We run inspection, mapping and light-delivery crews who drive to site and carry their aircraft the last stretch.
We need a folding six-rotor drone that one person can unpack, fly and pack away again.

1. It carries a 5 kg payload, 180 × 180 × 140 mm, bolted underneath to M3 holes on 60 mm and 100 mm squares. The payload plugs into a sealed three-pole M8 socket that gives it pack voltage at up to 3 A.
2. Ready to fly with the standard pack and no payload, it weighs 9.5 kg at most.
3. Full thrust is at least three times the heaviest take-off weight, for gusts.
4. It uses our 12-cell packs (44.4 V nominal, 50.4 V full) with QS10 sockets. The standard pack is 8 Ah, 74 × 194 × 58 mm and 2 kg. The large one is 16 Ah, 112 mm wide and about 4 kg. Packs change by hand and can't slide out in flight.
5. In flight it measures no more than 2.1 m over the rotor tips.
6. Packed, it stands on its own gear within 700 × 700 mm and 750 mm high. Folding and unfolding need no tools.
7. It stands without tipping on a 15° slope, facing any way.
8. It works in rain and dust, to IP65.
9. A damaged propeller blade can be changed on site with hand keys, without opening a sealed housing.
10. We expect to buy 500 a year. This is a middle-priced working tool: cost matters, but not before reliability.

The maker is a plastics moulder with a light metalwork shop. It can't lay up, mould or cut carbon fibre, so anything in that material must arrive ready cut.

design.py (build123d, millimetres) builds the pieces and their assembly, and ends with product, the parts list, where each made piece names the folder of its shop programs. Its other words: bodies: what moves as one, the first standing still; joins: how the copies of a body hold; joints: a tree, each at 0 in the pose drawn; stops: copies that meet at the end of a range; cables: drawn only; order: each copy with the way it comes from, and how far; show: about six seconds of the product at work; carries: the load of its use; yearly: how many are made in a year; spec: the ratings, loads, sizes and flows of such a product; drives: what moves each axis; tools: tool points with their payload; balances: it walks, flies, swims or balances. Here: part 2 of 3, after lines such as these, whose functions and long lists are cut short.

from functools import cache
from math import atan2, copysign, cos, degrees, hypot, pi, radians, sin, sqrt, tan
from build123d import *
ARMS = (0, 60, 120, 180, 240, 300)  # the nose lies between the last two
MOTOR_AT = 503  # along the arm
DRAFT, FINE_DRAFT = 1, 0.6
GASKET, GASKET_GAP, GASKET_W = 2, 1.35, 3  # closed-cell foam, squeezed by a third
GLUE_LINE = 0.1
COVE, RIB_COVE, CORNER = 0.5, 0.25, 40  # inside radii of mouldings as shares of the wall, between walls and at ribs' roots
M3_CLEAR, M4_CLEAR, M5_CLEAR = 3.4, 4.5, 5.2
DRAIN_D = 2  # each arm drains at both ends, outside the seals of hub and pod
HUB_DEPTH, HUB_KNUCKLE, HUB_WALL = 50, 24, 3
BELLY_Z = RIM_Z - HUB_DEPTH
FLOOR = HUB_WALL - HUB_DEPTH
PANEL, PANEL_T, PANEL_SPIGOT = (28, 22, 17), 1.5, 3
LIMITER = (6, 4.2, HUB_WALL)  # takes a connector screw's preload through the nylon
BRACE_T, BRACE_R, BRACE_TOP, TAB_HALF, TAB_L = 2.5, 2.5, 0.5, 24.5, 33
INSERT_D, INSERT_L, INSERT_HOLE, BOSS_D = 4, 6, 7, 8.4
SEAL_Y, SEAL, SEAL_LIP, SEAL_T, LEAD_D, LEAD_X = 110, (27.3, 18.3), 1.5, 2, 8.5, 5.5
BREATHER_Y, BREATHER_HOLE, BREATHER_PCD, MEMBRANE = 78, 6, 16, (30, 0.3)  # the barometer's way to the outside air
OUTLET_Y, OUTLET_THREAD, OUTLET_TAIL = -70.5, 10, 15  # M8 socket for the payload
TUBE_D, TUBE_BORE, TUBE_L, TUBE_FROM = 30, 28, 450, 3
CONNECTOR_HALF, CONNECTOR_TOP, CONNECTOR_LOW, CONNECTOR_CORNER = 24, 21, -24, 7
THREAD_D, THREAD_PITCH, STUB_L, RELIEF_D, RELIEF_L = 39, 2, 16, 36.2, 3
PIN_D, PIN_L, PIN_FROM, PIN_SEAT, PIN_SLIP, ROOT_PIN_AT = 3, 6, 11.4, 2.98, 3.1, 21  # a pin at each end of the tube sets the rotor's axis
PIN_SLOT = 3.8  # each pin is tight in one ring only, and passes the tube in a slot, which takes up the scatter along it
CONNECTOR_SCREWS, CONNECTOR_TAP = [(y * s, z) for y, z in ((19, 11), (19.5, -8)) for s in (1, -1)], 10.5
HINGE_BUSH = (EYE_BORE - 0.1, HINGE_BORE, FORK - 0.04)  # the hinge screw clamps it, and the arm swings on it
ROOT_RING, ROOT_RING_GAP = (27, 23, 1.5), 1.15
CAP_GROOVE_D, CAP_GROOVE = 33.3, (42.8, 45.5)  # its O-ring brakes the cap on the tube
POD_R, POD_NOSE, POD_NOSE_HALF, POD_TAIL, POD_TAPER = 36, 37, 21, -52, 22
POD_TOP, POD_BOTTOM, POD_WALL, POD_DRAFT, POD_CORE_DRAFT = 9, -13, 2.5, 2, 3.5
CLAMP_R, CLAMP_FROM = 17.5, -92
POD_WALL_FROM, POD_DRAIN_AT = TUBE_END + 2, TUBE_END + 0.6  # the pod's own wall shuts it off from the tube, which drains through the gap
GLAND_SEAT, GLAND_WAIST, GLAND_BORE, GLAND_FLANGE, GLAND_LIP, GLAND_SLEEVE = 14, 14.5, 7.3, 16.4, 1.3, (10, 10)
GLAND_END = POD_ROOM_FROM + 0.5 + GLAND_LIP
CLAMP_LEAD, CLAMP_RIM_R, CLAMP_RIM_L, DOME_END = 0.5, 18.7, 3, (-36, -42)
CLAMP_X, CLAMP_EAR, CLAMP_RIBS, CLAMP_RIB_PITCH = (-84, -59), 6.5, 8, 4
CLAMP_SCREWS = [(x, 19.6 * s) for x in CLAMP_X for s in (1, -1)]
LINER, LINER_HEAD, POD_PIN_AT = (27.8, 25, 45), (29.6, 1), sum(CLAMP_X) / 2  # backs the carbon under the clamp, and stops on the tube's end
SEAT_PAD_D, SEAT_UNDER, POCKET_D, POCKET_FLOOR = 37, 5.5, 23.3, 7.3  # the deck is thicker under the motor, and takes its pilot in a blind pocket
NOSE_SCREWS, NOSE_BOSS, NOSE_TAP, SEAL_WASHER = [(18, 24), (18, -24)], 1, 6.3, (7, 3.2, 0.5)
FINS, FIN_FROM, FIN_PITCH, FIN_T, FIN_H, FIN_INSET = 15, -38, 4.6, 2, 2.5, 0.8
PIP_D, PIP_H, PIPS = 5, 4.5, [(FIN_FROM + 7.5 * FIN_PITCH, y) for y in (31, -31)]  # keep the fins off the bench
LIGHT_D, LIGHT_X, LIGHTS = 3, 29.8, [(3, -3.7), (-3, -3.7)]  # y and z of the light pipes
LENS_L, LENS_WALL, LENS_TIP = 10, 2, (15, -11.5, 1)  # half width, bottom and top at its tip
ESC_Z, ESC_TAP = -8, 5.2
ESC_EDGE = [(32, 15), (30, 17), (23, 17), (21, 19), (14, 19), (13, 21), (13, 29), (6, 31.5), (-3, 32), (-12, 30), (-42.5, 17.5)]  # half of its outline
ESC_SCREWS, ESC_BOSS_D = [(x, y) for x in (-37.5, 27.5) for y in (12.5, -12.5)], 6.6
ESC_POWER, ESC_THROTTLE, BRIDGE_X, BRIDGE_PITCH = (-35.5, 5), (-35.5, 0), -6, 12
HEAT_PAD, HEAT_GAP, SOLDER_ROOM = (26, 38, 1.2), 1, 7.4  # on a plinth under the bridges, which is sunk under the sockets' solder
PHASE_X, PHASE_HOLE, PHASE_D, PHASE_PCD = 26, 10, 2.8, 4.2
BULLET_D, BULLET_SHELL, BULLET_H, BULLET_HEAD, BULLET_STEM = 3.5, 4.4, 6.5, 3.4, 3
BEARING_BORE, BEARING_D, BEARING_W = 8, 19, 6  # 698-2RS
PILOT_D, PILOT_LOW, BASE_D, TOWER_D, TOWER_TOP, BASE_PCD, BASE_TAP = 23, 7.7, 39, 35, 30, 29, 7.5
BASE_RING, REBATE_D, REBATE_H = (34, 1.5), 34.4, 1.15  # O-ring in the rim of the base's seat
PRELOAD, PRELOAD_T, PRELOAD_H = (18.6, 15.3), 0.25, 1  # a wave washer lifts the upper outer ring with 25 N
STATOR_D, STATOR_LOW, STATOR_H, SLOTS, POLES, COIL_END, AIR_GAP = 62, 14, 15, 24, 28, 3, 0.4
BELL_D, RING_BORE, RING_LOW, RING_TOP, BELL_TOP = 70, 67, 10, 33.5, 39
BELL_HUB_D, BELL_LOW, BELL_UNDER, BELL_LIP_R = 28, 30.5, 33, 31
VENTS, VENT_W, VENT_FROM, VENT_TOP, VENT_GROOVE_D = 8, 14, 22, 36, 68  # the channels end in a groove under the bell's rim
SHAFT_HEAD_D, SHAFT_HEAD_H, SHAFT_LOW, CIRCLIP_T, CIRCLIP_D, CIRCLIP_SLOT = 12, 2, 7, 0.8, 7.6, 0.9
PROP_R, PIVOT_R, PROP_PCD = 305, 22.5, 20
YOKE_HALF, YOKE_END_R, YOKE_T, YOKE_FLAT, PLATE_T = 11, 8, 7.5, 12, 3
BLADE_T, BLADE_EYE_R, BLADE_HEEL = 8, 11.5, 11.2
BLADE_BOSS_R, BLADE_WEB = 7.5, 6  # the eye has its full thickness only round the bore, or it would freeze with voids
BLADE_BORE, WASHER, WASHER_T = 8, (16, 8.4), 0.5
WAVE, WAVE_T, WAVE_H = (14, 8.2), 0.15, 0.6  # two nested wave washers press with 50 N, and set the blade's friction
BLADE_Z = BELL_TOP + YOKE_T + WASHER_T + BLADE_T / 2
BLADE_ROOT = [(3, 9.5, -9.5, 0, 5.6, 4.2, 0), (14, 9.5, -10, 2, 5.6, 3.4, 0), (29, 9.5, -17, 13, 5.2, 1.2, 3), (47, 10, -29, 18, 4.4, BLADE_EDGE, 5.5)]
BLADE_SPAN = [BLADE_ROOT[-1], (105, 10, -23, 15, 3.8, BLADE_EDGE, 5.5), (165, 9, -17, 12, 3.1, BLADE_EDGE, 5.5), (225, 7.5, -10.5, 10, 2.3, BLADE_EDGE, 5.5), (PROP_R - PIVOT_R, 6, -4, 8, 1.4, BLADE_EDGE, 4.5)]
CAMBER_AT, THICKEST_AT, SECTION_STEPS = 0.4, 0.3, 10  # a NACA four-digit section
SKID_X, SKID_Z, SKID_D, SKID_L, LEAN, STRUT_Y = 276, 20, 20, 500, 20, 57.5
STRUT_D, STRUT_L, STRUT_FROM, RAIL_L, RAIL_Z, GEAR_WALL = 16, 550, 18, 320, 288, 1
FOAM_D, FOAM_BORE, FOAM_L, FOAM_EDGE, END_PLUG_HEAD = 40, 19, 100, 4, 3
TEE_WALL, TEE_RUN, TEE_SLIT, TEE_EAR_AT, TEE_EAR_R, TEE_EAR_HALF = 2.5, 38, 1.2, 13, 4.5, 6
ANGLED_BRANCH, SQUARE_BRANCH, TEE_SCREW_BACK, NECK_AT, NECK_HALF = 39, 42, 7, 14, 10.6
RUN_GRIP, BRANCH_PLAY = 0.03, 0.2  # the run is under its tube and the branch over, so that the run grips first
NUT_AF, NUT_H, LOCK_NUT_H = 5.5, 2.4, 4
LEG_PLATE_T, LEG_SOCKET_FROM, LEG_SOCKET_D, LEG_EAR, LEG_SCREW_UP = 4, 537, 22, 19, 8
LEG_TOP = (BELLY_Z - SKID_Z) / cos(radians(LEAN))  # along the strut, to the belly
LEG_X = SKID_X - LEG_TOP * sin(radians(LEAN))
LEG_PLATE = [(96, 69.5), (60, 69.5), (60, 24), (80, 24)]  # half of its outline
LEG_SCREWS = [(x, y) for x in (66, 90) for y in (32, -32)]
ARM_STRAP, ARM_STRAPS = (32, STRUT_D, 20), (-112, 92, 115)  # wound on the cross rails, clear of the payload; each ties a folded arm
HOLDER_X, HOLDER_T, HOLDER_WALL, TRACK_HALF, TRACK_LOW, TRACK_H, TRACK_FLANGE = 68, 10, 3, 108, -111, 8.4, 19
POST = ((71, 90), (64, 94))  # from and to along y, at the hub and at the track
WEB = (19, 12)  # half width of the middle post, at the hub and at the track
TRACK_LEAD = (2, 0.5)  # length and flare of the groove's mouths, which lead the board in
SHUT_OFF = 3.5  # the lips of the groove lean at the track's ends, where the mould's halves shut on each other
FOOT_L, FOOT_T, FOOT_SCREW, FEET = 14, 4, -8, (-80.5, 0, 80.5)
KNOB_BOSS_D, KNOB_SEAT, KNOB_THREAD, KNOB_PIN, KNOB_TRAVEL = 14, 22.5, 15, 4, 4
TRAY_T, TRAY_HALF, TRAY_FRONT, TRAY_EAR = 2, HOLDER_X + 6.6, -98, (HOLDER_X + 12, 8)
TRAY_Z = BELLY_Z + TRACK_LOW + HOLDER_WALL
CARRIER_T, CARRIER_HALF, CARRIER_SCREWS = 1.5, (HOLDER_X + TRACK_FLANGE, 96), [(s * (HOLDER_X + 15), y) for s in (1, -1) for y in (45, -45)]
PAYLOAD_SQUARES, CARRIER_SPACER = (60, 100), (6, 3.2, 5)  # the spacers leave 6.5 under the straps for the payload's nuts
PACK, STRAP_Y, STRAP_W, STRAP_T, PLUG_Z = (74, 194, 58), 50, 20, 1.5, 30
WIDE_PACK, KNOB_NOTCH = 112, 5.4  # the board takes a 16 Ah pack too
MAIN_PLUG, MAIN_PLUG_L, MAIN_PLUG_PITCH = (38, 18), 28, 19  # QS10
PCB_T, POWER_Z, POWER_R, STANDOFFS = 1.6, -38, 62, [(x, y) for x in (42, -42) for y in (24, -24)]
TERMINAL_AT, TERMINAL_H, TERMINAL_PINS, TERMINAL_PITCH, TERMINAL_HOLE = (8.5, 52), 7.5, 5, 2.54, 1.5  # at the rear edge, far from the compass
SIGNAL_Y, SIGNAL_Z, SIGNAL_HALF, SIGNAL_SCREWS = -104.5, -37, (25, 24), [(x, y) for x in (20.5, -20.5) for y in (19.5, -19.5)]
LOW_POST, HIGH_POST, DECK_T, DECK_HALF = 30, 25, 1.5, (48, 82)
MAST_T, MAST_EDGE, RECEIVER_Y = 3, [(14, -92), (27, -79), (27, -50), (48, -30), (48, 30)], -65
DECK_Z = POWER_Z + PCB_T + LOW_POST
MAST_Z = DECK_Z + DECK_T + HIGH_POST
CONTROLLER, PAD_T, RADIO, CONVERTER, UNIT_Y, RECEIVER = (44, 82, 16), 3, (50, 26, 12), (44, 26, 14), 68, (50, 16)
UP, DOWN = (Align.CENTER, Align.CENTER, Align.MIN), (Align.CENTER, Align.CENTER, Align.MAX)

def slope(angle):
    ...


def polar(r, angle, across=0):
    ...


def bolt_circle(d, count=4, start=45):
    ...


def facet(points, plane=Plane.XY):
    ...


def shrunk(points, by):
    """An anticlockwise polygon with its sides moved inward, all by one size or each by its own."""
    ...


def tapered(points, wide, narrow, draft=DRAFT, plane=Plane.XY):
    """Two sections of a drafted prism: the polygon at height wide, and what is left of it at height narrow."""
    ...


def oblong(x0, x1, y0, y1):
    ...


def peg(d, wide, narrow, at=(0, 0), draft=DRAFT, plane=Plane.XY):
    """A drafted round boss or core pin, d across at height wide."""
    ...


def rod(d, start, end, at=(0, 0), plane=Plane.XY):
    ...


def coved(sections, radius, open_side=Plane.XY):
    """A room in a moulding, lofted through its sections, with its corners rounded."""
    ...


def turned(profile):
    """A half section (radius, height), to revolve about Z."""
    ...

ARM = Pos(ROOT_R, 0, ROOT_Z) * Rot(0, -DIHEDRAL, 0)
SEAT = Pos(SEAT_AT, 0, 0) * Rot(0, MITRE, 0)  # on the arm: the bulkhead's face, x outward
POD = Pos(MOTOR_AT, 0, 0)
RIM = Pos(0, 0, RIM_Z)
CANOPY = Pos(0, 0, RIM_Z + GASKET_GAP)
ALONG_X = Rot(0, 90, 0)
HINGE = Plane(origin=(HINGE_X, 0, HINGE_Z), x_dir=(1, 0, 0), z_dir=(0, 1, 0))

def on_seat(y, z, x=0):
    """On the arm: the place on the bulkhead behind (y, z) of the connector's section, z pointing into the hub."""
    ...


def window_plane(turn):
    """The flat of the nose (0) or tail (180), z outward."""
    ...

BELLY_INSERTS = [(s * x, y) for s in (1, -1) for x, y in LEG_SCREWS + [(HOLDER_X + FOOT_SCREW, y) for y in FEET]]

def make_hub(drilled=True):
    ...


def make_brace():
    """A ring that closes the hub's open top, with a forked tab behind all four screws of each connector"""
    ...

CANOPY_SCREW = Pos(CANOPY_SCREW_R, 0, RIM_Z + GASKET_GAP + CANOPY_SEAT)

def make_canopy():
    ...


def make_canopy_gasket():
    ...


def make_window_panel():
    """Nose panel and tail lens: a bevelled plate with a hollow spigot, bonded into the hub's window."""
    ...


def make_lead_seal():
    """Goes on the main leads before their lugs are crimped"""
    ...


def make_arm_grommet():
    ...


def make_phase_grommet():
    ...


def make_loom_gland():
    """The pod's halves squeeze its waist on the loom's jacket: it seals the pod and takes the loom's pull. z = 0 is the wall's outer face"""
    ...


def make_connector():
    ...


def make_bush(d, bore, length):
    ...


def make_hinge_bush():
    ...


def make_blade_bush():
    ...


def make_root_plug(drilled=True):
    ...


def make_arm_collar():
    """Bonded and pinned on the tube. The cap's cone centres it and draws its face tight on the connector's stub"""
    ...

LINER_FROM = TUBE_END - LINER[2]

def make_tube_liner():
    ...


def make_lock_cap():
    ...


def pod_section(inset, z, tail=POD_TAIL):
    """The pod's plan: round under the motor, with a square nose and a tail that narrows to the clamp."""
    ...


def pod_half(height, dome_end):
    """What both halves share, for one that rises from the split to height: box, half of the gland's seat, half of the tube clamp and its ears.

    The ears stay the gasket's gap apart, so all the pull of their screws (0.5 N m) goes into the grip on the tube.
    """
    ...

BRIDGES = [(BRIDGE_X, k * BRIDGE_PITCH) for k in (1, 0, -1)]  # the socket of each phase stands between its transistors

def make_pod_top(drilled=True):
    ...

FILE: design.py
@cache
def make_pod_bottom(drilled=True):
    with BuildPart() as bottom:
        for k in range(FINS):
            x = FIN_FROM + k * FIN_PITCH
            back, side = polar(POD_R, 90 + POD_TAPER), abs(x) + FIN_T / 2
            half = sqrt((POD_R - FIN_INSET) ** 2 - side**2) if x > back[0] else back[1] - (back[0] + side) * slope(POD_TAPER) - FIN_INSET
            half = 19.5 if abs(x - NOSE_SCREWS[0][0]) < 6 else half
            loft(tapered(oblong(x - FIN_T / 2, x + FIN_T / 2, -half, half), POD_BOTTOM, POD_BOTTOM - FIN_H, 5), ruled=True)
        add([peg(PIP_D, POD_BOTTOM, POD_BOTTOM - PIP_H, at, 5) for at in PIPS])
        add([peg(ESC_BOSS_D, POD_BOTTOM, POD_BOTTOM - FIN_H, at, 5) for at in ESC_SCREWS])  # bosses for the controller, between the fins and in the room
        add(pod_half(POD_BOTTOM, DOME_END[1]))
        add([peg(ESC_BOSS_D, POD_BOTTOM + 1, ESC_Z, at, POD_CORE_DRAFT) for at in ESC_SCREWS] + [peg(7.4, POD_BOTTOM, POD_BOTTOM - NOSE_BOSS, at, 5) for at in NOSE_SCREWS])
        w, length = HEAT_PAD[0] / 2 + 0.6, HEAT_PAD[1] / 2 + 0.6
        loft(tapered(oblong(BRIDGE_X - w, BRIDGE_X + w, -length, length), POD_BOTTOM + POD_WALL, ESC_Z - HEAT_GAP, 15), ruled=True)
        add([peg(SOLDER_ROOM, ESC_Z - HEAT_GAP, POD_BOTTOM + POD_WALL, at, 15) for at in BRIDGES], mode=Mode.SUBTRACT)
        if drilled:
            add([rod(LIGHT_D, POD_NOSE - 4, POD_NOSE, at, Plane.YZ) for at in LIGHTS] + [rod(DRAIN_D, -CLAMP_R, 0, (POD_DRAIN_AT, 0))], mode=Mode.SUBTRACT)
            add([rod(d, ESC_Z - depth, ESC_Z, at) for at in ESC_SCREWS for d, depth in ((3, ESC_TAP), (2.5, ESC_TAP + 0.8))], mode=Mode.SUBTRACT)
            add([rod(M3_CLEAR, -CLAMP_EAR, 0, at) for at in CLAMP_SCREWS] + [rod(M3_CLEAR, POD_BOTTOM - NOSE_BOSS, 0, at) for at in NOSE_SCREWS], mode=Mode.SUBTRACT)
    return bottom.part


def make_pod_gasket():
    """Runs round the split, and butts on the gland's waist at both ends, between its flanges"""
    tail, end = POD_WALL_FROM - 0.1, GLAND_SEAT / 2 - 0.2
    with BuildPart() as gasket:
        extrude(pod_section(0.1, 0, tail), GASKET, dir=(0, 0, 1))
        extrude(pod_section(0.1 + GASKET_W, 0, tail), GASKET, dir=(0, 0, 1), mode=Mode.SUBTRACT)
        extrude(facet(oblong(tail, GLAND_END, -end, end)), GASKET, mode=Mode.SUBTRACT)
    return gasket.part


def make_tip_lens():
    """Built along z from the pod's nose; x is the pod's y, and y its z."""
    half, low, high = LENS_TIP
    base = oblong(-POD_NOSE_HALF, POD_NOSE_HALF, POD_BOTTOM, POD_TOP - 0.5)
    waist = shrunk(base, [0.3, 0.6, 2.5, 0.6])
    tip = oblong(-half, half, low, high)
    with BuildPart() as lens:
        loft([facet(base), facet(waist, Plane.XY.offset(4)), facet(tip, Plane.XY.offset(LENS_L))], ruled=True)
        room = [facet(shrunk(base, LENS_WALL)), facet(shrunk(waist, LENS_WALL), Plane.XY.offset(3.6)), facet(shrunk(tip, [1.1, 0.7, 0.7, 0.7]), Plane.XY.offset(LENS_L - LENS_WALL))]
        add(coved(room, COVE * LENS_WALL), mode=Mode.SUBTRACT)
        end = LIGHT_X - POD_NOSE - GLUE_LINE  # two light pipes, bonded in the pod's holes, end in a mirror face over the lamps
        mirror_face = Plane((0, LIGHTS[0][1], end), z_dir=(0, -1, 1))
        add([peg(LIGHT_D + 0.1, LENS_L - 1, end - LIGHT_D, at, FINE_DRAFT).split(mirror_face, Keep.TOP) for at in LIGHTS])
    return lens.part


def esc_outline():
    return ESC_EDGE + [(x, -y) for x, y in ESC_EDGE[::-1]]


def make_speed_controller():
    with BuildPart() as board:
        extrude(facet(esc_outline()), PCB_T)
        add([rod(3.2, 0, PCB_T, at) for at in ESC_SCREWS] + [rod(BULLET_STEM + 0.1, 0, PCB_T, at) for at in BRIDGES], mode=Mode.SUBTRACT)
    return board.part


# ================================================================ motor
LOW_BEARING, HIGH_BEARING = POD_TOP, TOWER_TOP - BEARING_W
PRELOAD_Z = HIGH_BEARING - PRELOAD_H
BEARING_SPACER = (11, BEARING_BORE + 0.1, HIGH_BEARING - LOW_BEARING - BEARING_W)  # between the inner rings
BEARING_SEAT, JOURNAL = BEARING_D + 0.03, BEARING_BORE + 0.006  # for retaining compound, and ground to k5
BEARING_SHOULDER, PILOT_FIT, TOWER_FIT = 17, PILOT_D - 0.1, TOWER_D - 0.04


def make_motor_base():
    seat, pilot, tower = BEARING_SEAT / 2, PILOT_FIT / 2, TOWER_FIT / 2
    rebate = [(REBATE_D / 2, POD_TOP), (REBATE_D / 2, POD_TOP + REBATE_H), (BASE_D / 2, POD_TOP + REBATE_H)]
    outside = [(pilot - 0.3, PILOT_LOW), (pilot, PILOT_LOW + 0.3), (pilot, POD_TOP), *rebate, (BASE_D / 2, STATOR_LOW), (tower, STATOR_LOW), (tower, TOWER_TOP - 0.5), (tower - 0.5, TOWER_TOP)]
    inside = [(seat + 0.3, TOWER_TOP), (seat, TOWER_TOP - 0.3), (seat, PRELOAD_Z), (BEARING_SHOULDER / 2, PRELOAD_Z), (BEARING_SHOULDER / 2, LOW_BEARING + BEARING_W), (seat, LOW_BEARING + BEARING_W), (seat, PILOT_LOW + 0.3), (seat + 0.3, PILOT_LOW)]
    with BuildPart() as base:
        revolve(turned(outside + inside), Axis.Z)
        add([rod(3, POD_TOP, POD_TOP + BASE_TAP, at) for at in bolt_circle(BASE_PCD)], mode=Mode.SUBTRACT)
        add([rod(2.5, POD_TOP, POD_TOP + BASE_TAP + 1.5, at) for at in bolt_circle(BASE_PCD)], mode=Mode.SUBTRACT)
    return base.part


def make_bearing_spacer():
    return make_bush(*BEARING_SPACER)


def make_stator():
    with BuildPart() as stator:
        with BuildSketch(Plane.XY.offset(STATOR_LOW)):
            Circle(STATOR_D / 2)
            Circle(STATOR_D / 2 - 1.2, mode=Mode.SUBTRACT)
            with PolarLocations(STATOR_D / 2, SLOTS, 180 / SLOTS):
                Rectangle(4, 1.8, mode=Mode.SUBTRACT)  # slot openings
            with PolarLocations(25.3, SLOTS):
                Rectangle(10, 2.6)  # teeth
            Circle(20.5)
            Circle(TOWER_D / 2, mode=Mode.SUBTRACT)
        extrude(amount=STATOR_H)
        with BuildSketch(Plane.XY.offset(STATOR_LOW - COIL_END)):
            with PolarLocations(0, SLOTS):
                Polygon((21, -2.4), (29.2, -3.4), (29.2, 3.4), (21, 2.4), align=None)  # coils
        extrude(amount=STATOR_H + 2 * COIL_END)
    return stator.part


def make_magnet_ring():
    with BuildPart() as ring:
        add(rod(BELL_D, RING_LOW, RING_TOP))
        add(rod(RING_BORE, RING_LOW, RING_TOP), mode=Mode.SUBTRACT)
        with BuildSketch(Plane.XY.offset(STATOR_LOW)):
            with PolarLocations(STATOR_D / 2 + AIR_GAP, POLES):
                Rectangle(2.4, 5.8, align=(Align.MIN, Align.CENTER))  # magnets
        extrude(amount=STATOR_H)
    return ring.part


BELL_EDGE, BELL_FALL, BELL_CROWN_R, BELL_BOSS_D, BELL_LIP_D = 1.4, 0.6, 16, 11, RING_BORE - 0.04


def make_bell():
    r, lip, hole = BELL_D / 2, BELL_LIP_D / 2, BEARING_BORE / 2
    top = [(hole, BELL_TOP), (BELL_CROWN_R, BELL_TOP), (r - 1, BELL_TOP - BELL_FALL), (r, BELL_TOP - BELL_EDGE), (r, VENT_TOP)]
    side = [(VENT_GROOVE_D / 2, VENT_TOP), (VENT_GROOVE_D / 2, RING_TOP), (lip, RING_TOP), (lip, BELL_LOW)]
    under = [(BELL_LIP_R, BELL_LOW), (BELL_LIP_R, BELL_UNDER), (BELL_HUB_D / 2, BELL_UNDER), (BELL_HUB_D / 2, BELL_LOW), (BELL_BOSS_D / 2, BELL_LOW), (BELL_BOSS_D / 2, TOWER_TOP), (hole, TOWER_TOP)]
    with BuildPart() as bell:
        revolve(turned(top + side + under), Axis.Z)
        with BuildSketch(Plane.XY.offset(VENT_TOP)):  # channels that fan the windings
            with PolarLocations(0, VENTS):
                SlotCenterPoint((VENT_FROM + 10, 0), (VENT_FROM, 0), VENT_W)
        extrude(amount=-8, mode=Mode.SUBTRACT)
        add([rod(3, TOWER_TOP, BELL_TOP, at) for at in bolt_circle(PROP_PCD)], mode=Mode.SUBTRACT)
    return bell.part


def shaft_profile():
    """(radius, height) from the tip: a light press fit in the bearings, a firm one in the bell, and a head that centres the propeller."""
    journal, press, head, top = JOURNAL / 2, BEARING_BORE / 2 + 0.015, SHAFT_HEAD_D / 2 - 0.03, BELL_TOP + SHAFT_HEAD_H
    return [(journal - 0.4, SHAFT_LOW), (journal, SHAFT_LOW + 0.4), (journal, TOWER_TOP + 0.3), (press, TOWER_TOP + 0.8), (press, BELL_TOP), (head, BELL_TOP), (head, top - 0.4), (head - 0.4, top)]


def make_shaft():
    profile = shaft_profile()
    with BuildPart() as shaft:
        revolve(turned([(0, SHAFT_LOW), *profile, (0, profile[-1][1])]), Axis.Z)
        revolve(turned(oblong(CIRCLIP_D / 2, BEARING_BORE, LOW_BEARING - CIRCLIP_SLOT, LOW_BEARING)), Axis.Z, mode=Mode.SUBTRACT)
    return shaft.part


# ================================================================ propeller
PIVOTS = [(PIVOT_R, 0), (-PIVOT_R, 0)]


def yoke_section(z=0):
    """Plan of hub and plate: full width over the screws, narrowing to round ends at the pivots."""
    edges = []
    lean = degrees(atan2(YOKE_HALF, YOKE_FLAT - PIVOT_R)) - degrees(atan2(sqrt(YOKE_HALF**2 + (PIVOT_R - YOKE_FLAT) ** 2 - YOKE_END_R**2), YOKE_END_R))
    x, y = polar(YOKE_END_R, lean)
    for s in (1, -1):
        a, b, c, d, e, f = (Vector(s * u, s * v, z) for u, v in ((YOKE_FLAT, -YOKE_HALF), (PIVOT_R + x, -y), (PIVOT_R + YOKE_END_R, 0), (PIVOT_R + x, y), (YOKE_FLAT, YOKE_HALF), (-YOKE_FLAT, YOKE_HALF)))
        edges += [Edge.make_line(a, b), Edge.make_three_point_arc(b, c, d), Edge.make_line(d, e), Edge.make_line(e, f)]
    return Face(Wire(edges))


def make_propeller_hub():
    with BuildPart() as yoke:
        extrude(yoke_section(), YOKE_T, dir=(0, 0, 1))
        add([rod(SHAFT_HEAD_D, 0, YOKE_T)] + [rod(M3_CLEAR, 0, YOKE_T, at) for at in bolt_circle(PROP_PCD)] + [rod(5, 0, YOKE_T, at) for at in PIVOTS], mode=Mode.SUBTRACT)
    return yoke.part


def make_propeller_plate():
    """Ties the two pivots together over the blades; a key reaches the hub's screws through it."""
    with BuildPart() as plate:
        extrude(yoke_section(), PLATE_T, dir=(0, 0, 1))
        add([rod(8, 0, PLATE_T)] + [rod(M3_CLEAR, 0, PLATE_T, at) for at in bolt_circle(PROP_PCD)] + [rod(M5_CLEAR, 0, PLATE_T, at) for at in PIVOTS], mode=Mode.SUBTRACT)
    return plate.part


def mean_line(row, f, hand=1):
    """The point of a section's mean line at the share f of its chord."""
    s, lead, trail, pitch, _, _, camber = row
    y, arch = lead + (trail - lead) * f, 1 - ((f - CAMBER_AT) / (CAMBER_AT if f < CAMBER_AT else 1 - CAMBER_AT)) ** 2
    return Vector(s, hand * y, y * slope(pitch) + (lead - trail) * camber / 100 * arch)


def aerofoil(row):
    """A blade's section: one curve from the trailing edge over the back, round the nose and along the face."""
    thick, edge = row[4:6]
    points = []
    for k in range(-SECTION_STEPS, SECTION_STEPS + 1):
        f = (k / SECTION_STEPS) ** 2
        full = 2.969 * sqrt(f) - 1.26 * f - 3.516 * f**2 + 2.843 * f**3 - 1.036 * f**4
        half = (thick * full + edge * (1 - full) * (f > THICKEST_AT)) / 2
        points.append(mean_line(row, f) + Vector(0, 0, half if k < 0 else -half))
    return Face(Wire([Edge.make_spline(points, parameters=list(range(len(points)))), Edge.make_line(points[-1], points[0])]))


@cache
def make_blade_ccw():
    with BuildPart() as blade:
        loft([aerofoil(row) for row in BLADE_ROOT])
        loft([aerofoil(row) for row in BLADE_SPAN])
        r, edge = BLADE_EYE_R, BLADE_T / 2
        half = [(0, edge), (BLADE_BOSS_R - 0.2, edge), (BLADE_BOSS_R, BLADE_WEB / 2), (r - 0.2, BLADE_WEB / 2)]
        revolve(turned([(x, -z) for x, z in half] + [(r, 0)] + half[::-1]), Axis.Z)
        add(rod(BLADE_BORE, -edge, edge), mode=Mode.SUBTRACT)
        split(bisect_by=Plane.YZ.offset(-BLADE_HEEL), keep=Keep.TOP)  # a land for the gate
    return blade.part


def make_blade_cw():
    return mirror(make_blade_ccw(), Plane.XZ)


# ================================================================ landing gear
TEES = {"angled": (STRUT_D, ANGLED_BRANCH, LEAN), "square": (SKID_D, SQUARE_BRANCH, 0)}


def branch_plane(kind):
    """z along the tee's branch; the run lies along the tee's own z, and the screws along y."""
    return Plane(Rot(0, 90 - TEES[kind][2], 0))


def tee_screws(kind):
    """Places in the slit's plane, z along the screws toward their heads."""
    return [branch_plane(kind).location * Pos(x, 0, TEES[kind][1] - TEE_SCREW_BACK) * Rot(90, 0, 0) for x in (TEE_EAR_AT, -TEE_EAR_AT)]


def neck_screw(kind):
    """The screw that closes the run: it crosses the branch beyond the end of that tube."""
    return branch_plane(kind).location * Pos(0, 0, NECK_AT) * Rot(90, 0, 0)


def tee_slit(kind, out=1):
    """The slit that lets two screws close the branch on its tube, and the third the run on the other."""
    length = TEES[kind][1]
    return tapered(shrunk(oblong(-28, 28, -TEE_SLIT / 2, TEE_SLIT / 2), -(length + out) * slope(FINE_DRAFT)), length + out, 0, FINE_DRAFT, branch_plane(kind))


def nut_trap(place, depth):
    corners = [polar((NUT_AF + 0.1) / sqrt(3), 30 + 60 * k) for k in range(6)]
    return facet(corners, Plane(place).offset(NUT_H - depth))


def make_tee(kind, pins=None):
    """With its two bores, or as it comes off the mould's pins."""
    run, length, _ = TEES[kind]
    branch, outer = branch_plane(kind), run / 2 + TEE_WALL
    with BuildPart() as tee:
        revolve(turned([(0, -TEE_RUN / 2), (outer - 0.6, -TEE_RUN / 2), (outer, 1.5 - TEE_RUN / 2), (outer, TEE_RUN / 2 - 1.5), (outer - 0.6, TEE_RUN / 2), (0, TEE_RUN / 2)]), Axis.Z)
        add(rod(STRUT_D + 2 * TEE_WALL - 0.2, 0, length, plane=branch))
        for place in tee_screws(kind):
            for z in (TEE_EAR_HALF, -TEE_EAR_HALF):
                add(peg(2 * TEE_EAR_R, 0, z, plane=Plane(place)))
        middle = Plane(branch.location * Pos(0, 0, length - TEE_SCREW_BACK) * Rot(90, 0, 0))
        for z in (TEE_EAR_HALF, -TEE_EAR_HALF):
            loft(tapered(oblong(-TEE_EAR_AT, TEE_EAR_AT, 0.3 - TEE_EAR_R, TEE_EAR_R - 0.3), 0, z, DRAFT, middle), ruled=True)
        add([peg(2 * TEE_EAR_R + 0.4, 0, z, plane=Plane(neck_screw(kind))) for z in (NECK_HALF, -NECK_HALF - NUT_H)])
        add(pins or [rod(STRUT_D + BRANCH_PLAY, 0, length + 1, plane=branch), rod(run - RUN_GRIP, -TEE_RUN / 2 - 1, TEE_RUN / 2 + 1)], mode=Mode.SUBTRACT)
        loft(tee_slit(kind), ruled=True, mode=Mode.SUBTRACT)
        for place, head, nut in [(place, TEE_EAR_HALF, TEE_EAR_HALF) for place in tee_screws(kind)] + [(neck_screw(kind), NECK_HALF, NECK_HALF + NUT_H)]:
            add(rod(M3_CLEAR, -nut, head, plane=Plane(place)), mode=Mode.SUBTRACT)
            extrude(nut_trap(place, nut), -NUT_H, mode=Mode.SUBTRACT)
    return tee.part


def make_angled_tee():
    return make_tee("angled")


def make_square_tee():
    return make_tee("square")


LEG = Pos(LEG_X, 0, BELLY_Z) * Rot(0, -LEAN, 0)  # the right leg: z up along its struts, from the belly
BELLY = Plane(LEG.inverse() * Pos(0, 0, BELLY_Z))
LEG_MOUTH, LEG_STOP = LEG_SOCKET_FROM - LEG_TOP, STRUT_FROM + STRUT_L - LEG_TOP
LEG_EAR_HALF = 5.7


def leg_screw(y):
    """In the leg holder: the middle of a socket's ear, z toward the screw's head."""
    return Pos(LEG_EAR - 4.8, y, LEG_MOUTH + LEG_SCREW_UP) * Rot(-90 if y > 0 else 90, 0, 0)


def leg_pockets(y):
    """Socket and ear are cored out from above"""
    ear = Solid.make_loft([face.outer_wire() for face in tapered(oblong(11, LEG_EAR - 2.6, y - 3.2, y + 3.2), 8, LEG_STOP + 3)], ruled=True)
    return [peg(STRUT_D - 0.5, 8, LEG_STOP + 3, (0, y), FINE_DRAFT), ear]


def make_leg_holder(drilled=True):
    outline = LEG_PLATE + [(x, -y) for x, y in LEG_PLATE[::-1]]
    under = [(x + LEG_PLATE_T * slope(LEAN), y) for x, y in shrunk(outline, 0.2)]
    with BuildPart() as holder:
        for y in (STRUT_Y, -STRUT_Y):
            add(peg(LEG_SOCKET_D + 1, 8, LEG_MOUTH, (0, y), FINE_DRAFT))
            loft(tapered(oblong(0, LEG_EAR + 0.5, y - LEG_EAR_HALF - 0.5, y + LEG_EAR_HALF + 0.5), 8, LEG_MOUTH, FINE_DRAFT), ruled=True)
        loft([facet(oblong(5.6, 9, -STRUT_Y, STRUT_Y), Plane.XY.offset(4)), facet(oblong(6.2, 8.4, -STRUT_Y, STRUT_Y), Plane.XY.offset(-12))], ruled=True)  # rib
        split(bisect_by=BELLY, keep=Keep.BOTTOM)
        loft([facet(outline, BELLY), facet(under, BELLY.offset(-LEG_PLATE_T))], ruled=True)
        for y in (STRUT_Y, -STRUT_Y):
            add(rod(STRUT_D, LEG_MOUTH, LEG_STOP, (0, y)) if drilled else peg(STRUT_D - 0.2, LEG_MOUTH, LEG_STOP, (0, y), FINE_DRAFT), mode=Mode.SUBTRACT)
            add(leg_pockets(y), mode=Mode.SUBTRACT)
            add(rod(STRUT_D - 4, LEG_STOP - 1, LEG_STOP + 4, (0, y)), mode=Mode.SUBTRACT)
            loft(tapered(oblong(0, LEG_EAR + 3, y - 1.3, y + 1.3), LEG_MOUTH, LEG_STOP, FINE_DRAFT), ruled=True, mode=Mode.SUBTRACT)
            if drilled:
                add([rod(M3_CLEAR, -8, 8, plane=Plane(leg_screw(y))), peg(STRUT_D, LEG_STOP, LEG_STOP + 2, (0, y), 59)], mode=Mode.SUBTRACT)
        if drilled:
            add([rod(M3_CLEAR, -LEG_PLATE_T - 0.1, 1, at, BELLY) for at in LEG_SCREWS], mode=Mode.SUBTRACT)
    return holder.part


def make_foam_sleeve():
    with BuildPart() as foam:
        Cylinder(FOAM_D / 2, FOAM_L)
        fillet(foam.edges().filter_by(GeomType.CIRCLE), FOAM_EDGE)
        Hole(FOAM_BORE / 2)
    return foam.part


# ================================================================ battery bay
HOLDER = Pos(HOLDER_X, 0, BELLY_Z)
TRACK_TOP = TRACK_LOW + TRACK_H
KNOB_Z = TRACK_LOW + HOLDER_WALL + TRAY_T / 2


def holder_posts():
    (a, b), (c, d) = POST
    low = TRACK_TOP - 1
    return [[(c, low), (d, low), (b, 0), (a, 0)], [(-d, low), (-c, low), (-a, 0), (-b, 0)], [(-WEB[1], low), (WEB[1], low), (WEB[0], 0), (-WEB[0], 0)]]


def track_sections():
    """The track at its inner face, at the floor of its groove and at its outer face."""
    outline, skin = oblong(-TRACK_HALF, TRACK_HALF, TRACK_LOW, TRACK_TOP), HOLDER_T - HOLDER_WALL
    lean = skin * (slope(FINE_DRAFT) - slope(SHUT_OFF))
    return [facet(shrunk(outline, [0, lean, 0, lean]), Plane.YZ), *(facet(shrunk(outline, x * slope(FINE_DRAFT)), Plane.YZ.offset(x)) for x in (skin, HOLDER_T))]


def track_groove():
    low, top, (length, flare) = TRACK_LOW + HOLDER_WALL - 0.05, TRACK_TOP - HOLDER_WALL + 0.1, TRACK_LEAD
    mouth = [(TRACK_HALF - length, low), (TRACK_HALF + length, low - 2 * flare), (TRACK_HALF + length, top + 2 * flare), (TRACK_HALF - length, top)]
    return tapered(mirrored(mouth), 0, HOLDER_T - HOLDER_WALL, FINE_DRAFT, Plane.YZ)


def knob_core():
    return peg(6.8, 0, KNOB_SEAT, (0, KNOB_Z), FINE_DRAFT, Plane.YZ)

def make_battery_holder(drilled=True):
    """Three channel posts and a grooved track; x is outward from its inner face, z up, with 0 at the belly."""
    lip, skin = TRACK_LOW + HOLDER_WALL, HOLDER_T - HOLDER_WALL
    with BuildPart() as holder:
        loft(track_sections(), ruled=True)
        loft(tapered(oblong(-TRACK_HALF, TRACK_HALF, TRACK_LOW, lip + 0.3), 0, TRACK_FLANGE, FINE_DRAFT, Plane.YZ), ruled=True)
        fillet(holder.edges().sort_by_distance((HOLDER_T, 0, lip))[0], COVE * HOLDER_WALL)
        for post in holder_posts():
            loft(tapered(post, 0, HOLDER_T, FINE_DRAFT, Plane.YZ), ruled=True)
            loft(tapered(oblong(post[3][0], post[2][0], -FOOT_T, 0), 0, -FOOT_L, FINE_DRAFT, Plane.YZ), ruled=True)
        fillet([holder.edges().sort_by_distance((HOLDER_T / 2, y, TRACK_TOP))[0] for post in holder_posts() for y, _ in post[:2]], COVE * HOLDER_WALL)
        add([coved(tapered(shrunk(post, [1.2, 2.5, FOOT_T, 2.5]), 0, skin, DRAFT, Plane.YZ), COVE * HOLDER_WALL, Plane.YZ) for post in holder_posts()], mode=Mode.SUBTRACT)
        with BuildPart():  # cross ribs
            for post in holder_posts():
                for z in (-28, -54, -80):
                    f = z / post[0][1]
                    y0, y1 = (post[top][0] + (post[low][0] - post[top][0]) * f for top, low in ((3, 0), (2, 1)))
                    loft(tapered(oblong(y0 + 1.2, y1 - 1.2, z - 1, z + 1), skin + 0.5, 0, DRAFT, Plane.YZ), ruled=True)
        fillet(holder.edges(Select.NEW).filter_by_position(Axis.X, 1, HOLDER_T), RIB_COVE * HOLDER_WALL)
        for y in [y + s * (NUT_AF / 2 + 1.05) for x, y in CARRIER_SCREWS if x > 0 for s in (1, -1)]:  # ribs keep the carrier's nuts from turning
            loft(tapered(oblong(y - 1, y + 1, lip - 1, lip + 3), HOLDER_T - 1, TRACK_FLANGE, FINE_DRAFT, Plane.YZ), ruled=True)
        add(peg(KNOB_BOSS_D, 0, KNOB_SEAT, (0, KNOB_Z), FINE_DRAFT, Plane.YZ))
        loft(track_groove(), ruled=True, mode=Mode.SUBTRACT)
        add(knob_core(), mode=Mode.SUBTRACT)
        if drilled:
            add(rod(8, 0, KNOB_SEAT, (0, KNOB_Z), Plane.YZ), mode=Mode.SUBTRACT)  # M8 x 1 for the index plunger
            add([rod(M3_CLEAR, -FOOT_T, 0, (FOOT_SCREW, y)) for y in FEET], mode=Mode.SUBTRACT)
            add([rod(M3_CLEAR, TRACK_LOW, lip + 0.5, (x - HOLDER_X, y)) for x, y in CARRIER_SCREWS if x > 0], mode=Mode.SUBTRACT)
    return holder.part


def flat_plate(outline, thickness, holes=(), windows=()):
    """A flat plate: an outline with rounded corners, drilled holes (x, y, d) and windows (x, y, width, length, corner radius)."""
    with BuildPart() as plate:
        with BuildSketch() as plan:
            add(facet(outline))
            fillet(plan.vertices(), 1.5)
            for x, y, w, length, r in windows:
                with Locations((x, y)):
                    RectangleRounded(w, length, r, mode=Mode.SUBTRACT)
            for x, y, d in holes:
                with Locations((x, y)):
                    Circle(d / 2, mode=Mode.SUBTRACT)
        extrude(amount=thickness)
    return plate.part


def mirrored(right):
    return right + [(-x, y) for x, y in right[::-1]]


def cornered(half_x, half_y, cut):
    return mirrored([(half_x - cut, -half_y), (half_x, cut - half_y), (half_x, half_y - cut), (half_x - cut, half_y)])


def make_battery_board():
    w, ear = TRAY_HALF, TRACK_HALF
    right = [(w - 6, TRAY_FRONT), (w, TRAY_FRONT + 10), (w, ear), (TRAY_EAR[0], ear), (TRAY_EAR[0], ear + TRAY_EAR[1])]
    slots = [(s * (pack / 2 + 1), y, 4, STRAP_W + 5, 1.6) for pack in (PACK[0], WIDE_PACK) for s in (1, -1) for y in (STRAP_Y, -STRAP_Y)]
    notches = [(s * w, 0, 11, KNOB_NOTCH, 1.5) for s in (1, -1)]  # square at the mouth, so that they can't cam the pin out
    reliefs = [(s * (w + 0.5), ear - 2, 6, 4, 1.5) for s in (1, -1)]  # the ears seat flat on the ends of the tracks
    return flat_plate(mirrored(right), TRAY_T, windows=slots + notches + reliefs + [(0, 0, 44, 56, 8), (0, ear - 1, 40, 9, 4)])


def make_carrier_plate():
    w, length = CARRIER_HALF
    right = [(w - 5, -length), (w, 5 - length), (w, -18), (HOLDER_X - 4, -10), (HOLDER_X - 4, 10), (w, 18), (w, length - 5), (w - 5, length)]
    holes = [(x, y, M3_CLEAR) for x, y in CARRIER_SCREWS + [at for side in PAYLOAD_SQUARES for at in bolt_circle(side * sqrt(2))]]
    return flat_plate(mirrored(right), CARRIER_T, holes, [(0, 0, 40, 40, 8), (0, 68, 76, 26, 8), (0, -68, 76, 26, 8)])


def make_equipment_board():
    """With its units on, it first rings at 140 Hz: over the rotors' top speed and their blades' beat in hover, both 108 Hz"""
    return flat_plate(cornered(*DECK_HALF, 14), DECK_T, [(x, y, M3_CLEAR) for x, y in STANDOFFS], [(s * 33, y, 12, 24, 4) for s in (1, -1) for y in (0, -50, 50)])


def make_receiver_plate():
    return flat_plate(mirrored(MAST_EDGE), MAST_T, [(x, y, M3_CLEAR) for x, y in STANDOFFS], [(s * 35, 0, 12, 24, 4) for s in (1, -1)] + [(0, 2, 36, 32, 8)])


def power_board_outline():
    return [polar(POWER_R, a, s * 14) for a in ARMS for s in (-1, 1)]


def make_distribution_board():
    with BuildPart() as board:
        extrude(facet(power_board_outline()), PCB_T)
        add([rod(3.2, 0, PCB_T, at) for at in STANDOFFS], mode=Mode.SUBTRACT)
        with Locations(TERMINAL_AT, (-TERMINAL_AT[0], TERMINAL_AT[1])), GridLocations(TERMINAL_PITCH, TERMINAL_PITCH, TERMINAL_PINS, TERMINAL_PINS):
            Hole(TERMINAL_HOLE / 2)
    return board.part


def make_signal_board():
    with BuildPart() as board:
        extrude(facet(cornered(*SIGNAL_HALF, 1.5)), PCB_T)
        add([rod(3.2, 0, PCB_T, at) for at in SIGNAL_SCREWS], mode=Mode.SUBTRACT)
    return board.part


# ================================================================ bought parts
def make_tube(d, bore, length):
    with BuildPart() as tube:
        Cylinder(d / 2, length, align=UP)
        Hole(bore / 2)
    return tube.part


def make_arm_tube():
    with BuildPart() as tube:
        add(make_tube(TUBE_D, TUBE_BORE, TUBE_L))
        with BuildSketch(Plane.YZ), Locations([(0, x - TUBE_FROM) for x in (ROOT_PIN_AT, MOTOR_AT + POD_PIN_AT)]):
            SlotOverall(PIN_SLOT, PIN_SLIP, rotation=90)
        extrude(amount=-TUBE_D, mode=Mode.SUBTRACT)
    return tube.part


def make_pin():
    with BuildPart() as pin:
        Cylinder(PIN_D / 2, PIN_L, align=UP)
        chamfer(pin.edges().filter_by(GeomType.CIRCLE), 0.3)
    return pin.part


def make_membrane():
    with BuildPart() as membrane:
        Cylinder(MEMBRANE[0] / 2, MEMBRANE[1], align=UP)
    return membrane.part


def make_phase_socket():
    with BuildPart() as socket:
        Cylinder(BULLET_SHELL / 2, BULLET_H, align=UP)
        Cylinder(BULLET_STEM / 2, PCB_T - 0.2, align=DOWN)
        add(rod(BULLET_D, 0.7, BULLET_H), mode=Mode.SUBTRACT)
    return socket.part


def make_phase_plug():
    """A sprung pin under a sleeved head, which the lead enters from the side"""
    with BuildPart() as plug:
        Cylinder(BULLET_D / 2, BULLET_H - 1, align=DOWN)
        chamfer(plug.edges().group_by(Axis.Z)[0], 0.5)
        Cylinder(BULLET_SHELL / 2 + 0.3, BULLET_HEAD, align=UP)
    return plug.part


def make_payload_socket():
    """M8 A, three poles; z points out of the belly"""
    with BuildPart() as socket:
        Cylinder(OUTLET_THREAD / 2 + 1.5, 3, align=UP)
        Cylinder(OUTLET_THREAD / 2, OUTLET_TAIL - 3, align=DOWN)
        add([rod(1.4, -OUTLET_TAIL, 0, at) for at in bolt_circle(3.4, 3, 30)])
        revolve(turned(oblong(2.7, 4, -4, 3)), Axis.Z, mode=Mode.SUBTRACT)
        add([rod(1, -4, 3, at) for at in bolt_circle(3.4, 3, 30)], mode=Mode.SUBTRACT)
    return socket.part


def make_payload_nut():
    with BuildPart() as nut:
        with BuildSketch():
            RegularPolygon(6, 6, major_radius=False)
            Circle(OUTLET_THREAD / 2, mode=Mode.SUBTRACT)
        extrude(amount=2.5)
    return nut.part


def make_case(size, corner):
    with BuildPart() as case:
        Box(*size, align=UP)
        fillet(case.edges().filter_by(Axis.Z), corner)
    return case.part


def make_battery():
    with BuildPart() as pack:
        Box(*PACK, align=UP)
        chamfer(pack.edges(), 1.5)
        with Locations((0, PACK[1] / 2, PLUG_Z)):
            Box(MAIN_PLUG[0] + 5, 12, MAIN_PLUG[1] + 5)  # QS10 socket
            Box(MAIN_PLUG[0], 16, MAIN_PLUG[1], mode=Mode.SUBTRACT)
    return pack.part


def make_battery_plug():
    with BuildPart() as plug:
        Box(MAIN_PLUG[0], MAIN_PLUG_L, MAIN_PLUG[1], align=(Align.CENTER, Align.MIN, Align.CENTER))
        chamfer(plug.edges().filter_by(Axis.Y), 1.5)
    return plug.part


def make_strap():
    inner = oblong(-PACK[0] / 2, PACK[0] / 2, -TRAY_T, PACK[2])
    with BuildPart() as strap:
        extrude(facet(shrunk(inner, -STRAP_T), Plane.XZ), STRAP_W / 2, both=True)
        fillet(strap.edges().filter_by(Axis.Y), STRAP_T)
        extrude(facet(inner, Plane.XZ), STRAP_W / 2, both=True, mode=Mode.SUBTRACT)
    return strap.part


def make_receiver():
    with BuildPart() as receiver:
        Cylinder(RECEIVER[0] / 2, RECEIVER[1], align=UP)
        fillet(receiver.edges().group_by(Axis.Z)[-1], 4)
    return receiver.part


def make_screw(d, length, head):
    """ISO 4762 cap, ISO 7380 button or ISO 7049 pan head."""
    across, high, key = {"cap": (1.5 * d + 1, d, d / 2 + 1), "button": (1.9 * d, 0.55 * d, d / 2 + 0.5), "pan": (5.5, 2.4, 2)}[head]
    with BuildPart() as screw:
        with BuildSketch(Plane.XZ):
            with BuildLine():
                r, rim = across / 2, 0.9 * high if head == "cap" else 0.15 * high
                top = (r - 0.1 * high, high) if head == "cap" else (0.4 * d + 0.2, high)
                Polyline(top, (0, high), (0, -length), (0.38 * d, -length), (d / 2, 0.12 * d - length), (d / 2, 0), (r, 0), (r, rim))
                Line((r, rim), top) if head == "cap" else RadiusArc((r, rim), top, -1.1 * d)
            make_face()
        revolve(axis=Axis.Z)
        with BuildSketch(Plane.XY.offset(high)):
            RegularPolygon(key / 2, 6, major_radius=False)
        extrude(amount=-0.55 * high, mode=Mode.SUBTRACT)
    return screw.part


def make_nut(height=NUT_H):
    """ISO 4032, or ISO 10511 with the collar for its nylon ring."""
    with BuildPart() as nut:
        with BuildSketch():
            RegularPolygon(NUT_AF / 2, 6, major_radius=False, rotation=30)
            Circle(1.5, mode=Mode.SUBTRACT)
        extrude(amount=NUT_H)
        if height > NUT_H:
            revolve(turned([(1.5, NUT_H), (2.6, NUT_H), (2.6, height - 0.4), (2.2, height), (1.5, height)]), Axis.Z)
    return nut.part


def make_insert():
    with BuildPart() as insert:
        Cylinder(INSERT_D / 2, INSERT_L, align=DOWN)
        Hole(1.5)
    return insert.part


def make_standoff(length):
    d, pitch, stud, depth = 3, 0.5, 6, 6
    with BuildPart() as standoff:
        Cylinder(0.59 * NUT_AF, length, align=UP)
        chamfer(standoff.edges().filter_by(GeomType.CIRCLE), 0.08 * NUT_AF)
        with BuildSketch():
            RegularPolygon(NUT_AF / 2, 6, major_radius=False, rotation=30)
        extrude(amount=length, mode=Mode.INTERSECT)
        with Locations((0, 0, length)):
            Cylinder(d / 2, depth, align=DOWN, mode=Mode.SUBTRACT)
        Cylinder(d / 2 - 0.65 * pitch, 1.5 * pitch, align=DOWN)
        with Locations((0, 0, -1.5 * pitch)):
            Cylinder(d / 2, stud - 1.5 * pitch, align=DOWN)
        chamfer(standoff.edges().group_by(Axis.Z)[0], 0.6 * pitch)
    return standoff.part


def make_o_ring(bore, cord=2):
    with BuildPart() as ring:
        Torus((bore + cord) / 2, cord / 2)
    return ring.part


def make_wave_washer(diameters, t, height):
    rise = (height - t) / 2
    rims = [Edge.make_spline([(*polar(d / 2, a), rise + rise * cos(radians(3 * a))) for a in range(0, 360, 10)], periodic=True) for d in diameters]
    with BuildPart() as washer:
        extrude(Face.make_surface_from_curves(*rims), t, dir=(0, 0, 1))
    return washer.part


def make_circlip():
    inner, lug, band, gap = CIRCLIP_D / 2, 3.2, 1.5, 1.8  # DIN 471, 8 x 0.8
    with BuildPart() as ring:
        with BuildSketch():
            with Locations((0, 0.2 * band)):
                Circle(inner + 0.8 * band)
            with Locations((0, -0.6 * inner)):
                Rectangle(gap + 4.8, inner + lug, align=(Align.CENTER, Align.MAX))
            Circle(inner + lug, mode=Mode.INTERSECT)
            Circle(inner, mode=Mode.SUBTRACT)
            Rectangle(gap, 2 * (inner + lug), align=(Align.CENTER, Align.MAX), mode=Mode.SUBTRACT)
            with Locations((-2.1, -5.4), (2.1, -5.4)):
                Circle(0.6, mode=Mode.SUBTRACT)
        extrude(amount=CIRCLIP_T)
    return ring.part


def make_end_plug():
    bore = SKID_D - 2 * GEAR_WALL
    with BuildPart() as plug:
        Cylinder(SKID_D / 2, END_PLUG_HEAD, align=UP)
        fillet(plug.edges().group_by(Axis.Z)[-1], 1.2)
        add([rod(bore - 2.4, -11, 0)] + [rod(bore, -2.4 * k, 0.9 - 2.4 * k) for k in range(1, 5)])
        add(rod(bore - 4.8, -11, 0), mode=Mode.SUBTRACT)
    return plug.part


def make_plunger_body():
    with BuildPart() as body:
        Cylinder(4, KNOB_THREAD, align=DOWN)
        with BuildSketch():
            RegularPolygon(5, 6, major_radius=False)
        extrude(amount=5)
        Hole(KNOB_PIN / 2 + 0.03)
    return body.part


def make_plunger_knob():
    low, r, h = 5.3, 9, 17
    with BuildPart() as knob:
        add(rod(KNOB_PIN, -KNOB_THREAD - KNOB_TRAVEL, low + 1))
        chamfer(knob.edges().group_by(Axis.Z)[0], 0.3)
        with BuildSketch(Plane.XZ):
            with BuildLine():
                neck = Spline((0.62 * r, low), (0.94 * r, low + 0.55 * h), tangents=((-0.1, 1), (1, 0.9)))
                rim = ThreePointArc(neck @ 1, (r, low + 0.65 * h), (0.93 * r, low + 0.76 * h))
                crown = Spline(rim @ 1, (0, low + h), tangents=((-0.6, 0.5), (-1, 0)))
                Polyline(crown @ 1, (0, low), neck @ 0)
            make_face()
        revolve(axis=Axis.Z)
    return knob.part


# ================================================================ places
FLIP = Rot(180, 0, 0)
arms = [Rot(0, 0, a) * ARM for a in ARMS]
pods = [arm * POD for arm in arms]
yokes = [pod * Rot(0, 0, 90) for pod in pods]
pivots = [[yoke * Rot(0, 0, turn) * Pos(PIVOT_R, 0, BLADE_Z) for turn in (0, 180)] for yoke in yokes]
sides = [Rot(0, 0, turn) for turn in (0, 180)]
skids = [side * Pos(SKID_X, 0, SKID_Z) * Rot(0, -LEAN, 0) for side in sides]
feet = [skid * Pos(0, y, 0) for skid in skids for y in (-STRUT_Y, STRUT_Y)]
angled_tees = [foot * Pos(0, 0, (RAIL_Z - SKID_Z) / cos(radians(LEAN))) * Rot(0, 0, 180) for foot in feet]
square_tees = [foot * Plane(origin=(0, 0, 0), x_dir=(0, 0, 1), z_dir=(0, 1, 0)).location for foot in feet]
tee_places = [tee * at for kind, tees in (("angled", angled_tees), ("square", square_tees)) for tee in tees for at in tee_screws(kind)]
neck_places = [tee * neck_screw(kind) for kind, tees in (("angled", angled_tees), ("square", square_tees)) for tee in tees]
leg_places = [side * LEG * leg_screw(y) for side in sides for y in (-STRUT_Y, STRUT_Y)]
skid_ends = [skid * Rot(turn, 0, 0) * Pos(0, 0, SKID_L / 2) for skid in skids for turn in (90, -90)]
KNOB = sides[1] * HOLDER * Pos(KNOB_SEAT, 0, KNOB_Z) * ALONG_X
PACK_AT = Pos(0, 0, TRAY_Z + TRAY_T)
PLUG_AT = PACK_AT * Pos(0, PACK[1] / 2 - 8, PLUG_Z)
CARRIER_Z = BELLY_Z + TRACK_LOW - CARRIER_SPACER[2] - CARRIER_T
DECK_TOP, MAST_TOP, ESC_TOP = DECK_Z + DECK_T, MAST_Z + MAST_T, ESC_Z + PCB_T

if __name__ == "__main__":
    collar, liner, pin, grommet, heat_pad = make_arm_collar(), make_tube_liner(), make_pin(), make_arm_grommet(), make_case(HEAT_PAD, 1)
    connector, root_plug, lock_cap, tip_lens, pod_gasket = make_connector(), make_root_plug(), make_lock_cap(), make_tip_lens(), make_pod_gasket()
    motor_base, stator, magnet_ring, bell, shaft, esc = make_motor_base(), make_stator(), make_magnet_ring(), make_bell(), make_shaft(), make_speed_controller()
    propeller_hub, propeller_plate, blade_cw, panel = make_propeller_hub(), make_propeller_plate(), make_blade_cw(), make_window_panel()
    leg_holder, battery_holder, angled_tee, square_tee = make_leg_holder(), make_battery_holder(), make_angled_tee(), make_square_tee()
    arm_tube, root_ring, washer, limiter, spacer = make_arm_tube(), make_tube(*ROOT_RING), make_tube(*WASHER, WASHER_T), make_tube(*LIMITER), make_tube(*CARRIER_SPACER)
    phase_grommet, hinge_bush, blade_bush, bearing_spacer = make_phase_grommet(), make_hinge_bush(), make_blade_bush(), make_bearing_spacer()
    phase_socket, phase_plug, base_ring, preload_washer = make_phase_socket(), make_phase_plug(), make_o_ring(*BASE_RING), make_wave_washer(PRELOAD, PRELOAD_T, PRELOAD_H)
    wave_washer, seal_washer, cap_ring, lock_nut = make_wave_washer(WAVE, WAVE_T, WAVE_H), make_tube(*SEAL_WASHER), make_o_ring(TUBE_D), make_nut(LOCK_NUT_H)
    strut, rail, skid_tube = (make_tube(d, d - 2 * GEAR_WALL, length) for d, length in ((STRUT_D, STRUT_L), (STRUT_D, RAIL_L), (SKID_D, SKID_L)))
    inner_ring, outer_ring = make_tube(11.5, BEARING_BORE, BEARING_W), make_tube(BEARING_D, 11.6, BEARING_W)
    foam, end_plug, strap, gland, circlip, nut, insert = make_foam_sleeve(), make_end_plug(), make_strap(), make_loom_gland(), make_circlip(), make_nut(), make_insert()
    low_post, high_post, arm_strap = make_standoff(LOW_POST), make_standoff(HIGH_POST), make_tube(*ARM_STRAP)
    m3x8, m3x10, m3x12, m3x16 = (make_screw(3, length, "cap") for length in (8, 10, 12, 16))
    m3x6_button, m3x8_button, m3x10_button, m3x14_button, m3x16_button, m3x20_button, m3x25_button = (make_screw(3, length, "button") for length in (6, 8, 10, 14, 16, 20, 25))
    m4x14, m5x20 = make_screw(4, 14, "button"), make_screw(5, 20, "button")
    m4x45, tapping = make_screw(4, 45, "cap"), make_screw(2.9, 9.5, "pan")
    assembly = Compound(children=[
        RIM * make_hub(),  # Hub-1
        RIM * make_brace(),  # Brace-1
        CANOPY * make_canopy(),  # Canopy-1
        RIM * make_canopy_gasket(),  # Canopy gasket-1
        *[Rot(0, 0, a) * CANOPY_SCREW * m3x8 for a in ARMS],  # Canopy screw
        RIM * window_plane(0).location * panel,  # Nose panel-1
        RIM * window_plane(180).location * panel,  # Tail lens-1
        RIM * window_plane(180).location * Pos(0, 0, -PANEL_SPIGOT) * FLIP * make_case((24, 14, 5), 2),  # Tail light-1
        Pos(0, SEAL_Y, BELLY_Z) * make_lead_seal(),  # Lead seal-1
        RIM * Pos(0, BREATHER_Y, FLOOR) * make_membrane(),  # Vent membrane-1
        Pos(0, OUTLET_Y, BELLY_Z) * FLIP * make_payload_socket(),  # Payload socket-1
        RIM * Pos(0, OUTLET_Y, FLOOR) * make_payload_nut(),  # Payload socket nut-1
        *[Pos(x, y, BELLY_Z) * FLIP * insert for x, y in BELLY_INSERTS],  # Belly insert
        *[RIM * Pos(x, y, POWER_Z) * insert for x, y in STANDOFFS],  # Floor insert
        RIM * Pos(0, 0, POWER_Z) * make_distribution_board(),  # Distribution board-1
        RIM * Pos(0, SIGNAL_Y, SIGNAL_Z) * make_signal_board(),  # Signal board-1
        *[RIM * Pos(x, y + SIGNAL_Y, SIGNAL_Z + PCB_T) * tapping for x, y in SIGNAL_SCREWS],  # Board screw
        *[RIM * Pos(x, y, POWER_Z + PCB_T) * low_post for x, y in STANDOFFS],  # Lower standoff
        RIM * Pos(0, 0, DECK_Z) * make_equipment_board(),  # Equipment board-1
        *[RIM * Pos(x, y, DECK_TOP) * high_post for x, y in STANDOFFS],  # Upper standoff
        RIM * Pos(0, 0, DECK_TOP) * make_case((CONTROLLER[0] - 4, CONTROLLER[1] - 4, PAD_T), 2),  # Damping pad-1
        RIM * Pos(0, 0, DECK_TOP + PAD_T) * make_case(CONTROLLER, 4),  # Flight controller-1
        RIM * Pos(0, -UNIT_Y, DECK_TOP) * make_case(RADIO, 2),  # Radio-1
        RIM * Pos(0, UNIT_Y, DECK_TOP) * make_case(CONVERTER, 2),  # Converter-1
        RIM * Pos(0, 0, MAST_Z) * make_receiver_plate(),  # Receiver plate-1
        *[RIM * Pos(x, y, MAST_TOP) * m3x8_button for x, y in STANDOFFS],  # Plate screw
        RIM * Pos(0, RECEIVER_Y, MAST_TOP) * make_receiver(),  # Satellite receiver-1
        *[arm * connector for arm in arms],  # Connector
        *[arm * on_seat(y, z) * limiter for arm in arms for y, z in CONNECTOR_SCREWS],  # Limiter
        *[arm * on_seat(y, z, -HUB_WALL - BRACE_T) * m4x14 for arm in arms for y, z in CONNECTOR_SCREWS],  # Connector screw
        *[arm * SEAT * ALONG_X * grommet for arm in arms],  # Arm grommet
        *[arm * SEAT * ALONG_X * root_ring for arm in arms],  # Root ring
        *[arm * HINGE.location * Pos(0, 0, -CONNECTOR_HALF) * FLIP * m4x45 for arm in arms],  # Hinge screw
        *[arm * HINGE.location * Pos(0, 0, -HINGE_BUSH[2] / 2) * hinge_bush for arm in arms],  # Hinge bush
        *[arm * root_plug for arm in arms],  # Root plug
        *[arm * Pos(TUBE_FROM, 0, 0) * ALONG_X * arm_tube for arm in arms],  # Arm tube
        *[arm * Pos(STUB_L, 0, 0) * ALONG_X * collar for arm in arms],  # Arm collar
        *[arm * Pos(ROOT_PIN_AT, 0, PIN_FROM) * pin for arm in arms],  # Root pin
        *[pod * Pos(LINER_FROM, 0, 0) * ALONG_X * liner for pod in pods],  # Tube liner
        *[pod * Pos(POD_PIN_AT, 0, PIN_FROM) * pin for pod in pods],  # Pod pin
        *[arm * ALONG_X * lock_cap for arm in arms],  # Lock cap
        *[arm * Pos(sum(CAP_GROOVE) / 2, 0, 0) * ALONG_X * cap_ring for arm in arms],  # Cap ring
        *[pod * Pos(POD_WALL_FROM, 0, 0) * ALONG_X * gland for pod in pods],  # Loom gland
        *[pod * make_pod_top() for pod in pods],  # Pod top
        *[pod * make_pod_bottom() for pod in pods],  # Pod bottom
        *[pod * Pos(0, 0, -GASKET / 2) * pod_gasket for pod in pods],  # Pod gasket
        *[pod * Plane.YZ.offset(POD_NOSE + GLUE_LINE).location * tip_lens for pod in pods],  # Tip lens
        *[pod * Pos(BRIDGE_X, 0, ESC_Z - HEAT_GAP) * heat_pad for pod in pods],  # Heat pad
        *[pod * Pos(0, 0, ESC_Z) * esc for pod in pods],  # Speed controller
        *[pod * Pos(x, y, ESC_TOP) * phase_socket for pod in pods for x, y in BRIDGES],  # Phase socket
        *[pod * Pos(x, y, ESC_TOP + BULLET_H) * phase_plug for pod in pods for x, y in BRIDGES],  # Phase plug
        *[pod * Pos(x, y, ESC_TOP) * m3x6_button for pod in pods for x, y in ESC_SCREWS],  # Controller screw
        *[pod * Pos(x, y, -CLAMP_EAR) * FLIP * m3x12 for pod in pods for x, y in CLAMP_SCREWS],  # Clamp screw
        *[pod * Pos(x, y, POD_BOTTOM - NOSE_BOSS) * FLIP * seal_washer for pod in pods for x, y in NOSE_SCREWS],  # Sealing washer
        *[pod * Pos(x, y, POD_BOTTOM - NOSE_BOSS - SEAL_WASHER[2]) * FLIP * m3x20_button for pod in pods for x, y in NOSE_SCREWS],  # Pod screw
        *[pod * Pos(PHASE_X, 0, POD_TOP) * phase_grommet for pod in pods],  # Phase grommet
        *[pod * Pos(0, 0, POD_TOP + REBATE_H / 2) * base_ring for pod in pods],  # Base ring
        *[pod * motor_base for pod in pods],  # Motor base
        *[pod * Pos(x, y, SEAT_UNDER) * FLIP * m3x10_button for pod in pods for x, y in bolt_circle(BASE_PCD)],  # Motor screw
        *[pod * stator for pod in pods],  # Stator
        *[pod * Pos(0, 0, z) * outer_ring for pod in pods for z in (LOW_BEARING, HIGH_BEARING)],  # Bearing outer ring
